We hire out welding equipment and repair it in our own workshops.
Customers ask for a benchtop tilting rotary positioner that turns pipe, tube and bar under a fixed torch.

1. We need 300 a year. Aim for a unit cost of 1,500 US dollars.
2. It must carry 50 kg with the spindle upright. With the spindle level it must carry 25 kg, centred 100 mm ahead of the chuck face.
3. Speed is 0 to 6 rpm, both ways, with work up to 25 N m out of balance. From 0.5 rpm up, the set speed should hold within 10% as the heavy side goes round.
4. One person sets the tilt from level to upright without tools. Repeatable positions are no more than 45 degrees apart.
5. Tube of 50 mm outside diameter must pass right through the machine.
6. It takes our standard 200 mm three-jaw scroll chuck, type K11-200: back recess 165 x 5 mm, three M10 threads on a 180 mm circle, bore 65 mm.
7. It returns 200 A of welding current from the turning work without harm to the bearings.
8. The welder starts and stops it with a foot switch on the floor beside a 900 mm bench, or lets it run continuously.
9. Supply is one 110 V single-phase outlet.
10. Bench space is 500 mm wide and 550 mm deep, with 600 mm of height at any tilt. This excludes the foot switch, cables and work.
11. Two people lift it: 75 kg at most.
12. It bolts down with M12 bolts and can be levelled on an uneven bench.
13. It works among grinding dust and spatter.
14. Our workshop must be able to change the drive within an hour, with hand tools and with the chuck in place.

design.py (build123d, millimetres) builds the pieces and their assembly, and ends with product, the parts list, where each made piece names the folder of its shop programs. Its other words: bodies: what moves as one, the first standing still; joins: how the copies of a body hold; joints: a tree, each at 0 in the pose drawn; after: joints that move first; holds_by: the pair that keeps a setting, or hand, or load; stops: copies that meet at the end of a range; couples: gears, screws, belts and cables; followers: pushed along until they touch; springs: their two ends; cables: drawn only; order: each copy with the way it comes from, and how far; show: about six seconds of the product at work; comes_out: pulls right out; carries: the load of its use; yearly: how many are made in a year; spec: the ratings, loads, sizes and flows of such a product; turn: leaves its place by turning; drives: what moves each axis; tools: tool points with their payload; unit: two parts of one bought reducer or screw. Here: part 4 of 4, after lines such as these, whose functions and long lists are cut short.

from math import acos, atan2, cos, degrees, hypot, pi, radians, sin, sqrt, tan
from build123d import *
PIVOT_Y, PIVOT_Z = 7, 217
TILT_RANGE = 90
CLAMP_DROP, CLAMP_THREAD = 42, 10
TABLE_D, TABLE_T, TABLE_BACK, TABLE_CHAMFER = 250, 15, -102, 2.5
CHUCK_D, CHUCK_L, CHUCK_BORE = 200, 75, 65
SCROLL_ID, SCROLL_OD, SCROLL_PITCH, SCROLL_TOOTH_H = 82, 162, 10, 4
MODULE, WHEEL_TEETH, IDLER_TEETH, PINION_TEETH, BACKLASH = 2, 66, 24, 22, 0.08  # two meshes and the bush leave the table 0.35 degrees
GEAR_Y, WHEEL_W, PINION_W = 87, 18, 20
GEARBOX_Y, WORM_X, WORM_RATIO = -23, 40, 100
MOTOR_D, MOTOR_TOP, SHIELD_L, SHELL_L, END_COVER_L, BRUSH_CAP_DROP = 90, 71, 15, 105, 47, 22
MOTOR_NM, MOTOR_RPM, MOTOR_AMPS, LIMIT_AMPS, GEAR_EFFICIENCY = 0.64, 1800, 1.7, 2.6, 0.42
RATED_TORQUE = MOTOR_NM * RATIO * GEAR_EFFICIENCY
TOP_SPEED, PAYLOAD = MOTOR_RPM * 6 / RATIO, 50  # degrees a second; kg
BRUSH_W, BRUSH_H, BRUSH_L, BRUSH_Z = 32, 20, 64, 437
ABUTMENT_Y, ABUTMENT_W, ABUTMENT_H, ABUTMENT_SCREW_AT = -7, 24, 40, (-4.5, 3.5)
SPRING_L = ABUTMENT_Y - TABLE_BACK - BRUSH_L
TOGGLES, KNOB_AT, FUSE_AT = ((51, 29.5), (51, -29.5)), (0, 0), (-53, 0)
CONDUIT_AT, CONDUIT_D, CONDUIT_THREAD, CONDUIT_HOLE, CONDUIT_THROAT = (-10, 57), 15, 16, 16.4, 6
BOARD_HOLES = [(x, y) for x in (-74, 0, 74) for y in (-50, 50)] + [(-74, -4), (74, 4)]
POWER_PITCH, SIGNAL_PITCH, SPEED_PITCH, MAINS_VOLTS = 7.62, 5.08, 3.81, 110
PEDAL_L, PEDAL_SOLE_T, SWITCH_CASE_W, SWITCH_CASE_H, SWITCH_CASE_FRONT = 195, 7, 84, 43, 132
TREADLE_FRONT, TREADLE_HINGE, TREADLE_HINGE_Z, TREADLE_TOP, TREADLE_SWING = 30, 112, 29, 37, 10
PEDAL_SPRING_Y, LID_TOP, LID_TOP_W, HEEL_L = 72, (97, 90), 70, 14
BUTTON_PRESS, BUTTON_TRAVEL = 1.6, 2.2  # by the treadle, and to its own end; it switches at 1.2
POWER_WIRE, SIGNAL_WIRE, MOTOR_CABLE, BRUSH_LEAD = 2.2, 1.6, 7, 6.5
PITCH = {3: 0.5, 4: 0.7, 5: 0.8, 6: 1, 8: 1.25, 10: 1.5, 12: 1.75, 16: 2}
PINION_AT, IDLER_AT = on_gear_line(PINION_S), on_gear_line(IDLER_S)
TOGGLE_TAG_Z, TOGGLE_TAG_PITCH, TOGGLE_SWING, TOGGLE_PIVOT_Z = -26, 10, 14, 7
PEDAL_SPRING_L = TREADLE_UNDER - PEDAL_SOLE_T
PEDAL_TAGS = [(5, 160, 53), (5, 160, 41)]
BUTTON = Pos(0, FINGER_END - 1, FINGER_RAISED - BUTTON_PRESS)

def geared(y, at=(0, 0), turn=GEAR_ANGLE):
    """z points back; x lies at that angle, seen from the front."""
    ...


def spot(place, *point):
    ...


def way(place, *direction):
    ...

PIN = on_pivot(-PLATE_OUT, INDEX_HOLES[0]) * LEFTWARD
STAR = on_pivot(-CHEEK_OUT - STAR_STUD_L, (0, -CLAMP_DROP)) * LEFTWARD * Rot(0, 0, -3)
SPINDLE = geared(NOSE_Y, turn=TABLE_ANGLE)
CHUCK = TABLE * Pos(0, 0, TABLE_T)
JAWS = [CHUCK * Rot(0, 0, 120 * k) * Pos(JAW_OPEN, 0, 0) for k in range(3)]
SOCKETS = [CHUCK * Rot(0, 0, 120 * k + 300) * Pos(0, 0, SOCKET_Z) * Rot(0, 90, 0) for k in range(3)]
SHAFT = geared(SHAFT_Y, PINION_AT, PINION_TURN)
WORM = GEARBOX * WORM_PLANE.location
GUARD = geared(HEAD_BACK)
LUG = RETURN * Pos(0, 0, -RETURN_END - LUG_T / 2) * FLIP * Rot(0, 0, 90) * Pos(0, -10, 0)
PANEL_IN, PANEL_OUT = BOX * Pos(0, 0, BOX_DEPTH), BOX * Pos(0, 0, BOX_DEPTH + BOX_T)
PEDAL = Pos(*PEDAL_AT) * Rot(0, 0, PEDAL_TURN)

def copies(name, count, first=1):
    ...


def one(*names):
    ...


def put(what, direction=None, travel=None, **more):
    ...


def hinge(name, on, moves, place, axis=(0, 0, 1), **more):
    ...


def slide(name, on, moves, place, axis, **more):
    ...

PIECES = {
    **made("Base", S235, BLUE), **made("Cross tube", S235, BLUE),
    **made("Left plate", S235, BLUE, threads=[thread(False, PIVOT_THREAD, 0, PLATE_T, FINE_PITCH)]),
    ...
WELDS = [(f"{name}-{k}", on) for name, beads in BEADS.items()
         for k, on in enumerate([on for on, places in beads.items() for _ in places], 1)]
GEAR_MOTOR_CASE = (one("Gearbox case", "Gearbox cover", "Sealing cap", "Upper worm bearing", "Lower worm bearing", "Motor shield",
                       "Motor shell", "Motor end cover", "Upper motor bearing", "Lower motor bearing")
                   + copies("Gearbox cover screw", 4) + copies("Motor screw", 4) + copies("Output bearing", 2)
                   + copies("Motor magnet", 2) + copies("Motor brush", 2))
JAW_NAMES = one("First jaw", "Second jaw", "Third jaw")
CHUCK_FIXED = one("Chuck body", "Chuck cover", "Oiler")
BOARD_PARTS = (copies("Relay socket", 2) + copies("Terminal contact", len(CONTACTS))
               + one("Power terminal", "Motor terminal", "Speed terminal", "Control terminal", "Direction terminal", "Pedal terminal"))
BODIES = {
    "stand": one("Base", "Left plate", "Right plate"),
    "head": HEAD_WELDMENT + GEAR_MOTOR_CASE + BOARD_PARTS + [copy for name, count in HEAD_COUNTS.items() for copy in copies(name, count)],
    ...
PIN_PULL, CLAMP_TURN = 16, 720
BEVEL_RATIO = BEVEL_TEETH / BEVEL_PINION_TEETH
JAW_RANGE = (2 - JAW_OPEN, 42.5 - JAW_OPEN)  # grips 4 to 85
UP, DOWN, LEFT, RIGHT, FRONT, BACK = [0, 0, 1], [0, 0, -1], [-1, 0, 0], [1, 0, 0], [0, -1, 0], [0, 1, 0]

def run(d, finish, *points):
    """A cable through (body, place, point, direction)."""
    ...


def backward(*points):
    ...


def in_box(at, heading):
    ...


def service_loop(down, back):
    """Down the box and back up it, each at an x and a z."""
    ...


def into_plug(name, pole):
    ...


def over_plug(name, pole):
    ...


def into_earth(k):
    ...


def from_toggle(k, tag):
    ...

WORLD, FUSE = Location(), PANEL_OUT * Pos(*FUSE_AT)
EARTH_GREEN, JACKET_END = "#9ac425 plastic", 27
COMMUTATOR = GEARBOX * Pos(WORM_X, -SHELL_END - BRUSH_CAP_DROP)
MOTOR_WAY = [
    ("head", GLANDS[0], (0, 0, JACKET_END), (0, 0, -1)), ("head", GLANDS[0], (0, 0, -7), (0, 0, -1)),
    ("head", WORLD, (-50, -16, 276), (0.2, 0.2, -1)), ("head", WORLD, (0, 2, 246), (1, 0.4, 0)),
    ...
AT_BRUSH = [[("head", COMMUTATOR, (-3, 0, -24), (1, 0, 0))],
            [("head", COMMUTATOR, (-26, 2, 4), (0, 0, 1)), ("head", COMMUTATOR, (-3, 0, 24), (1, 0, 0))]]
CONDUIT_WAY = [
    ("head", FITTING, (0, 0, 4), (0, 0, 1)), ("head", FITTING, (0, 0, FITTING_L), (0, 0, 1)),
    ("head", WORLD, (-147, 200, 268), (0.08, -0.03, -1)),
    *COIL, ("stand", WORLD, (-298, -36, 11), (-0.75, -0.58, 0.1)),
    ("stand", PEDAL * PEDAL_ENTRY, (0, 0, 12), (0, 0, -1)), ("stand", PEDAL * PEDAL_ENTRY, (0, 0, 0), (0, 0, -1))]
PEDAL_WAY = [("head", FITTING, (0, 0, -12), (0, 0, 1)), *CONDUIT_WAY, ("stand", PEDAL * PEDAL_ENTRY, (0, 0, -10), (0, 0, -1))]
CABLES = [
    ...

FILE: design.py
    *[run(SIGNAL_WIRE, "white plastic", from_toggle(0, tag), in_box((59, TOGGLES[0][1] + (tag - 1) * TOGGLE_TAG_PITCH, 62), (1, 0, 0)),
          in_box((69 + 2 * tag, 6 + 6 * tag, 68), (0, -1, 0.3)), *service_loop((69 + 2 * tag, 78), (76 + 2 * tag, 60)),
          in_box((84 + 2 * tag, 16 + 5 * tag, 57), (0.1, 1, -0.1)), over_plug("mode", tag), into_plug("mode", tag)) for tag in range(3)],
    *[run(SIGNAL_WIRE, "white plastic", from_toggle(1, tag), in_box((47 + 4 * tag, -51, 58 - tag), (0, -1, -0.3)),
          in_box((66, -62, 44 - 2 * tag), (1, 0, -0.2)), in_box((86 + 2 * tag, -40, 46), (0, 1, 0.1)),
          over_plug("direction", tag), into_plug("direction", tag)) for tag in range(3)],
    # the motor cable and its three cores
    run(MOTOR_CABLE, "black rubber", *MOTOR_WAY),
    *[run(POWER_WIRE, finish, *backward(in_box((42, -34 + 4 * k, 42 - 4 * k), (-0.5, -0.2, 1)),
                                        in_box((22 + 12 * k, -38, 53 - 5 * k), (-1, 0, 0)),
                                        over_plug("motor", 2 * k), into_plug("motor", 2 * k)),
          *MOTOR_WAY, *AT_BRUSH[k]) for k, finish in enumerate(("red plastic", "black plastic"))],
    run(POWER_WIRE, EARTH_GREEN, *backward(in_box((44, -44, 28), (-0.3, -1, 0)), in_box((20, -62, 18), (-1, 0, -0.2)),
                                           in_box((-50, -62, 10), (-1, 0, 0)), into_earth(1)),
        *MOTOR_WAY, ("head", COMMUTATOR, (-21, BRUSH_CAP_DROP - END_COVER_L + 14, -21), (0, -1, 0))),
    run(CONDUIT_D, "black rubber", *CONDUIT_WAY),
    *[run(SIGNAL_WIRE, "black plastic",
          *backward(in_box((-20, -44, 52 + 2 * k), (1, 0, 0)), in_box((70, -46, 50 + 2 * k), (1, 0.2, 0)),
                    in_box((96, 2 + 4 * k, 54 + 2 * k), (0, 1, 0)), over_plug("pedal", k), into_plug("pedal", k)),
          *PEDAL_WAY, ("stand", PEDAL, (14, 171, 32), (-0.4, 0.4, 1)), ("stand", PEDAL * Pos(*tag), (-2.4, 0, 0), (0, -1, 0)))
      for k, tag in enumerate(PEDAL_TAGS)],
    run(SIGNAL_WIRE, EARTH_GREEN, *backward(in_box((-78, -12, 42), (-0.2, 0, -1)), in_box((-94, -20, 16), (-0.3, -0.7, -0.7)), into_earth(2)),
        *PEDAL_WAY, ("stand", PEDAL, (22, 160, PEDAL_SOLE_T), (0, 0, -1))),
    run(BRUSH_LEAD, "#3b3b3b rubber", ("brush", WORLD, (-14, -40, BRUSH_Z + 5), (-0.5, 0.85, 0.1)),
        ("head", WORLD, (-34, -18, 450), (-0.4, 0.9, 0)), ("head", LUG, (3.5, -4, 10), (0, 0, -1))),
    run(BRUSH_LEAD, "#3b3b3b rubber", ("brush", WORLD, (-14, -40, BRUSH_Z - 5), (-0.5, 0.85, 0)),
        ("head", WORLD, (-42, -16, 439), (-0.3, 0.95, 0)), ("head", LUG, (-3.5, -4, 10), (0, 0, -1))),
]

product = {
    "name": "Tilting rotary welding positioner with 200 mm through-hole chuck",
    "yearly": 300,
    "pieces": PIECES,
    "bodies": BODIES,
    "joins": [
        # MIG fillets: stitched along the base, all round the tube ends, inside the head; TIG on the guard
        *[[plate, other, "weld"] for plate in one("Left plate", "Right plate") for other in ["Base-1", *copies("Cross tube", 2)]],
        *[[tube, "Base-1", "weld"] for tube in copies("Cross tube", 2)],
        *[[wall, other, "weld"] for wall in one("Front plate", "Rear plate") for other in one("Left cheek", "Right cheek", "Head floor")],
        *[[cheek, "Head floor-1", "weld"] for cheek in one("Left cheek", "Right cheek")],
        *[[bead, on, "weld"] for bead, on in WELDS], *[[block, "Base-1", "weld"] for block in copies("Corner block", 4)],
        *[[part, "Left plate-1", "weld"] for part in ("Clamp pad-1", *copies("Stop block", 2))],
        ["Stop pad-1", "Left cheek-1", "weld"], ["Idler boss-1", "Rear plate-1", "weld"],
        ["Socket plate-1", "Top cover-1", "weld"],
        ["Guard band-1", "Guard back-1", "weld"], ["Panel stud-1", "Panel-1", "weld"],
        ["Pivot bush-1", "Left cheek-1", "press"], ["Pivot bush-2", "Right cheek-1", "press"], ["Idler bush-1", "Idler-1", "press"],
        *[["Idler stud-1", seat, "press"] for seat in one("Idler boss", "Rear plate")],
        *[[f"{part}-{k}", "Bearing housing-1", "press"] for k in (1, 2) for part in ("Spindle bearing outer", "Lip seal")],
        ["Spindle bearing inner-1", "Spindle-1", "press"], ["Friction lining-1", "Friction screw-1", "glue"],
        *[[f"Buffer-{k}", f"Stop screw-{k}", "glue"] for k in (1, 2)],  # as sold
        ["Shaft bearing outer-1", "Gearbox adapter-1", "press"], ["Shaft bearing inner-1", "Pinion shaft-1", "press"],
        ["Output key-1", "Pinion shaft-1", "press"], ["Pinion key-1", "Pinion shaft-1", "press"],  # tapped into P9 keyways
        *[[part, "Control box-1", "press"] for part in copies("Clinch nut", 6) + copies("Standoff", len(BOARD_HOLES)) + one("Earth stud")],
        *[[part, "Drive board-1", "solder"] for part in BOARD_PARTS],
        ["Speed knob-1", "Potentiometer shaft-1", "press"], ["Grommet-1", "Control box-1", "snap"],
        # these threads are set with a medium thread locker, and can be undone
        *[[screw, "Pinion shaft-1", "glue"] for screw in copies("Shaft screw", 2)],
    ],
    "joints": [
        # the pin carries head and work; the tilt is set unloaded, and the star knob holds the empty head while the pin is moved
        {"name": "tilt", "type": "hinge", "on": "stand", "moves": "head", "at": [0, PIVOT_Y, PIVOT_Z], "axis": LEFT, "range": [0, TILT_RANGE],
         "after": {"index pin": PIN_PULL, "clamp": CLAMP_TURN}, "holds_by": ["Index pin-1", "Left cheek-1"]},
        hinge("turn", "head", "table", SPINDLE),
        hinge("idler", "head", "idler", geared(GEAR_Y, IDLER_AT)),
        hinge("pinion", "head", "pinion", SHAFT),
        hinge("rotor", "head", "rotor", WORM),
        # the pin goes back in at 30, 60 and 90 degrees through the plate's other holes; only its first hole is a joint
        slide("index pin", "stand", "index pin", PIN, (0, 0, 1), range=[0, PIN_PULL], comes_out=True),
        {**hinge("clamp", "stand", "star knob", STAR, range=[0, 4 * CLAMP_TURN]), "type": "screw", "pitch": PITCH[CLAMP_THREAD],
         "comes_out": True},
        slide("jaw 1", "table", "jaw 1", JAWS[0], (1, 0, 0), range=JAW_RANGE, comes_out=True,
              holds_by=[JAW_NAMES[0], "Chuck body-1"]),  # it is the scroll that holds the jaws, by locking itself
        *[slide(f"jaw {k + 1}", "table", f"jaw {k + 1}", JAWS[k], (1, 0, 0), range=JAW_RANGE, comes_out=True) for k in (1, 2)],
        hinge("scroll", "table", "scroll", CHUCK),
        *[hinge(f"chuck pinion {k}", "table", f"chuck pinion {k}", place) for k, place in enumerate(SOCKETS, 1)],
        *[hinge(name, "head", f"{name} lever", PANEL_IN * Pos(*at, TOGGLE_PIVOT_Z), (1, 0, 0), range=[-TOGGLE_SWING, TOGGLE_SWING],
                holds_by=[f"Toggle lever-{k}", f"Toggle switch-{k}"])
          for k, (name, at) in enumerate(zip(("mode", "direction"), TOGGLES), 1)],
        hinge("speed", "head", "speed knob", PANEL_IN * Pos(*KNOB_AT), (0, 0, -1), range=[0, 280],
              holds_by=["Potentiometer shaft-1", "Potentiometer-1"]),
        hinge("pedal", "stand", "treadle", PEDAL * Pos(0, TREADLE_HINGE, TREADLE_HINGE_Z), (1, 0, 0), range=[0, TREADLE_SWING]),
        slide("pedal button", "stand", "pedal button", PEDAL * BUTTON, UP, range=[0, BUTTON_TRAVEL]),
        # the range is a new brush's; wear lets it go further
        slide("brush", "head", "brush", Pos(0, TABLE_BACK, BRUSH_Z), FRONT, range=[-10, 0]),
    ],
    "followers": [{"joint": "brush", "between": ["Earth brush-1", "Faceplate-1"], "toward": 1},
                  {"joint": "pedal button", "between": ["Pedal button-1", "Treadle-1"], "toward": -1}],
    "stops": [{"joint": "tilt", "at": 0, "between": ["Front plate-1", "Buffer-1"]},
              {"joint": "tilt", "at": TILT_RANGE, "between": ["Stop pad-1", "Buffer-2"]}],
    "couples": [
        {"follows": "idler", "drive": "turn", "ratio": -WHEEL_TEETH / IDLER_TEETH, "between": ["Idler-1", "Gear wheel-1"]},
        {"follows": "pinion", "drive": "idler", "ratio": -IDLER_TEETH / PINION_TEETH, "between": ["Pinion-1", "Idler-1"]},
        {"follows": "rotor", "drive": "pinion", "ratio": WORM_RATIO, "between": ["Worm-1", "Worm wheel-1"], "unit": True},
        {"follows": "scroll", "drive": "jaw 1", "ratio": -360 / SCROLL_PITCH, "between": ["Scroll-1", JAW_NAMES[0]], "unit": True},
        *[{"follows": f"jaw {k + 1}", "drive": "scroll", "ratio": -SCROLL_PITCH / 360, "between": [JAW_NAMES[k], "Scroll-1"], "unit": True}
          for k in (1, 2)],
        *[{"follows": f"chuck pinion {k}", "drive": "scroll", "ratio": -BEVEL_RATIO, "between": [f"Chuck pinion-{k}", "Scroll-1"],
           "unit": True} for k in (1, 2, 3)],
    ],
    "springs": [
        {"copy": "Brush spring-1", "from": ["head", [0, ABUTMENT_Y, BRUSH_Z]], "to": ["brush", [0, ABUTMENT_Y - SPRING_L, BRUSH_Z]]},
        {"copy": "Treadle spring-1", "from": ["stand", spot(PEDAL, 0, PEDAL_SPRING_Y, PEDAL_SOLE_T)],
         "to": ["treadle", spot(PEDAL, 0, PEDAL_SPRING_Y, PEDAL_SOLE_T + PEDAL_SPRING_L)]},
    ],
    "drives": [{"joint": "turn", "by": ["Motor shell-1", "Armature-1"], "rated": round(RATED_TORQUE),
                "peak": round(RATED_TORQUE * LIMIT_AMPS / MOTOR_AMPS), "speed": TOP_SPEED, "brake": False}],  # the worm locks itself
    # the payload is that with the spindle upright; level it is half of it, 100 ahead of the chuck's face
    "tools": [{"on": "Chuck body-1", "at": spot(CHUCK, 0, 0, CHUCK_L), "payload_kg": PAYLOAD}],
    "cables": CABLES,
    "order": [
        put("Base-1"), put(copies("Corner block", 4), DOWN, 30),
        {"group": "left plate", "steps": [put("Left plate-1"), put(["Clamp pad-1", *copies("Stop block", 2)], RIGHT, 30)]},
        put(copies("Cross tube", 2), UP, 60), put("@left plate", UP, 60), put("Right plate-1", UP, 60),
        put([bead for bead, _ in WELDS], in_place="poured"),  # laid with the torch
        put(copies("Levelling screw", 4), UP, 50),
        *[step for k, out in ((1, UP), (2, BACK)) for step in (
            {"group": f"stop {k}", "steps": [put([f"Stop screw-{k}", f"Buffer-{k}"]), put(f"Stop nut-{k}", [-v for v in out], 40)]},
            put(f"@stop {k}", out, 40))],
        # the front cone is pressed onto the bare spindle and the cups into the bare housing; they go into the head as one
        {"group": "spindle", "steps": [put("Spindle-1"), put("Lip seal-1", BACK, 210), put("Spindle bearing inner-1", BACK, 200)]},
        {"group": "cartridge", "steps": [
            put("Bearing housing-1"), put("Spindle bearing outer-1", FRONT, 60), put("Spindle bearing outer-2", BACK, 60),
            put("@spindle", FRONT, 230),  # pins through the nose's six holes push the front seal home
            put("Spindle bearing inner-2", BACK, 90), put("Lip seal-2", BACK, 60)]},
        {"group": "left cheek", "steps": [put("Left cheek-1"), put("Stop pad-1", DOWN, 20)]},
        {"group": "head", "steps": [
            put("Rear plate-1"), put("@left cheek", LEFT, 40), put("Right cheek-1", FRONT, 40), put("Front plate-1", FRONT, 40),
            put("Head floor-1", DOWN, 20), put("Idler boss-1", BACK, 20),
            put("Pivot bush-1", LEFT, 20), put("Pivot bush-2", RIGHT, 20), put("Idler stud-1", BACK, 40),
            put("@cartridge", FRONT, 230), put(copies("Housing screw", 4), FRONT, 30),
            put("Grease nipple-1", UP, 30), put("Grease nipple-2", BACK, 20),
            put("Gear wheel-1", BACK, 60), put("Wheel key-1", BACK, 50), put(one("Lock nut", "Locking screw"), BACK, 30)]},
        put("@head", UP, 160), put("Thrust washer-1", UP, 100),
        put("Pivot washer-1", LEFT, 20), put("Pivot bolt-1", LEFT, 60), put("Pivot washer-2", RIGHT, 20), put("Pivot bolt-2", RIGHT, 60),
        {"group": "friction screw", "steps": [put("Friction screw-1"), put("Friction lining-1", LEFT, 10), put("Friction nut-1", LEFT, 30)]},
        put("@friction screw", RIGHT, 30),
        {"group": "pin", "steps": [put("Index pin-1"), put("Ball knob-1", LEFT, 30)]}, put("@pin", LEFT, 40),
        put(one("Star knob", "Clamp stud", "Clamp tip"), LEFT, 30), put("Gland-1", LEFT, 30), put("Gland-2", RIGHT, 30),
        {"group": "drive", "steps": [
            put(GEAR_MOTOR_CASE + one("Worm wheel", "Worm", "Armature")),
            {"group": "shaft", "steps": [put("Pinion shaft-1"), put("Output key-1", way(SHAFT, 1, 0, 0), 10)]}, put("@shaft", BACK, 100),
            put("End washer-1", FRONT, 20), put("Shaft screw-1", FRONT, 30), put("Gearbox adapter-1", BACK, 100),
            put(one("Shaft bearing outer", "Shaft bearing inner"), BACK, 60)]},
        put("@drive", FRONT, 70), put(copies("Gearbox screw", 4), BACK, 70),
        {"group": "idler", "steps": [put("Idler-1"), put("Idler bush-1", BACK, 30)]}, put("@idler", BACK, 40),
        put("Idler clip-1", way(GUARD, -1, 0, 0), 14),
        put("Pinion key-1", way(SHAFT, 1, 0, 0), 8), put("Pinion-1", BACK, 50), put("End washer-2", BACK, 20),
        put("Shaft screw-2", BACK, 30),
        put(copies("Guard pillar", 3), BACK, 60), {"group": "guard", "steps": [put("Guard band-1"), put("Guard back-1", BACK, 20)]},
        put("@guard", BACK, 60),
        put(copies("Guard screw", 3), BACK, 20),
        # the chuck's screws lie loose in the faceplate; each is driven as the table brings it over the top of the head
        {"group": "faceplate", "steps": [put("Faceplate-1"), put(copies("Chuck screw", 3), BACK, 40)]},
        put("@faceplate", FRONT, 30), put(copies("Faceplate screw", 6), FRONT, 40),
        put(CHUCK_FIXED + JAW_NAMES + one("Scroll") + copies("Chuck pinion", 3), FRONT, 30),
        {"group": "cover", "steps": [
            put(one("Brush holder", "Spring abutment", "Abutment screw", "Earth brush")), put("Insulator-1", DOWN, 20),
            put(copies("Holder screw", 2), DOWN, 20),
            {"group": "top cover", "steps": [put("Top cover-1"), put("Socket plate-1", UP, 20)]}, put("@top cover", DOWN, 20),
            put(copies("Insulator screw", 4), UP, 60),
            put(copies("Insulator nut", 4), DOWN, 20), put("Brush spring-1", UP, 30),
            put("Return socket-1", BACK, 30), put("Socket nut-1", FRONT, 20),
            put("Return lug-1", FRONT, 12), put("Lug screw-1", FRONT, 20)]},  # the lug comes crimped to the brush's leads
        put("@cover", UP, 70), put(copies("Cover washer", 4), UP, 20), put(copies("Cover screw", 4), UP, 30),

        {"group": "box", "steps": [
            put("Control box-1"), *[put(copies("Clinch nut", 6)[k::2], path=[[10, 0, 0], [0, 0, inward], [-40, 0, 0]])
                                    for k, inward in enumerate((20, -20))],
            put(copies("Standoff", len(BOARD_HOLES)) + one("Earth stud"), RIGHT, 20),
            *[put(part, LEFT, 20) for part in one("Earth tag", "Earth washer", "Earth nut")], put("Grommet-1", LEFT, 20),
            put("Mains inlet-1", BACK, 50), put(copies("Inlet screw", 2), BACK, 20),
            put(copies("Inlet nut", 2), path=[[0, -45, 0], [0, 0, -10], [-50, 0, 0]]),
            put("Conduit fitting-1", BACK, 20), put("Fitting nut-1", FRONT, 15), put("Cable tie-1", in_place="tied")]},
        put(copies("Box spacer", 4), LEFT, 20), put("@box", LEFT, 40),
        put(copies("Box washer", 4), LEFT, 20), put(copies("Box screw", 4), LEFT, 30),
        *[put(part, LEFT, 20) for part in (*copies("Earth tag", 3, 2), "Earth washer-2", "Earth nut-2")],
        {"group": "board", "steps": [put("Drive board-1"), put(BOARD_PARTS[2:], LEFT, 20),
                                     put(copies("Relay socket", 2) + copies("Relay", 2), LEFT, 20)]},
        put("@board", LEFT, 100), put(copies("Board screw", len(BOARD_HOLES)), LEFT, 20),
        {"group": "panel", "steps": [
            put("Panel-1"), *[put(part, RIGHT, 20) for part in ("Panel stud-1", "Earth tag-5", "Earth washer-3", "Earth nut-3")],
            put(copies("Toggle switch", 2) + copies("Toggle lever", 2), RIGHT, 40), put(copies("Toggle boot", 2), LEFT, 40),
            put(one("Potentiometer", "Potentiometer shaft"), RIGHT, 30), put("Potentiometer nut-1", LEFT, 30),
            put(one("Speed knob", "Knob cap"), LEFT, 30),
            put("Fuse holder-1", LEFT, 50), put("Fuse holder nut-1", RIGHT, 40)]},
        put("@panel", LEFT, 50), put(copies("Panel screw", 6), LEFT, 20),
        put(one("Pedal base", "Pedal hood", "Treadle", "Treadle spring", "Pedal switch", "Pedal button"), UP, 140),
    ],
    "show": [
        {"move": {"jaw 1": -12, "mode": -TOGGLE_SWING, "direction": -TOGGLE_SWING, "speed": 280}, "seconds": 0.6},
        {"move": {"pedal": TREADLE_SWING}, "seconds": 0.2},
        {"move": {"turn": 2 * TOP_SPEED}, "seconds": 2, "steady": True},
        {"move": {"pedal": 0, "clamp": CLAMP_TURN, "index pin": PIN_PULL}, "seconds": 0.5},
        {"move": {"tilt": TILT_RANGE}, "seconds": 1.3},
        {"move": {"clamp": 0, "pedal": TREADLE_SWING}, "seconds": 0.4},
        {"move": {"turn": 4 * TOP_SPEED}, "seconds": 2, "steady": True},
    ],
    "carries": [{"on": ["Chuck body-1"], "newtons": 10 * PAYLOAD}],
    "spec": {
        "grams": 65000,
        "volts": MAINS_VOLTS, "watts": 165,
        "loads": [{"joint": "tilt", "newton_metres": 135}, {"joint": "turn", "newton_metres": 25}],
    },
}
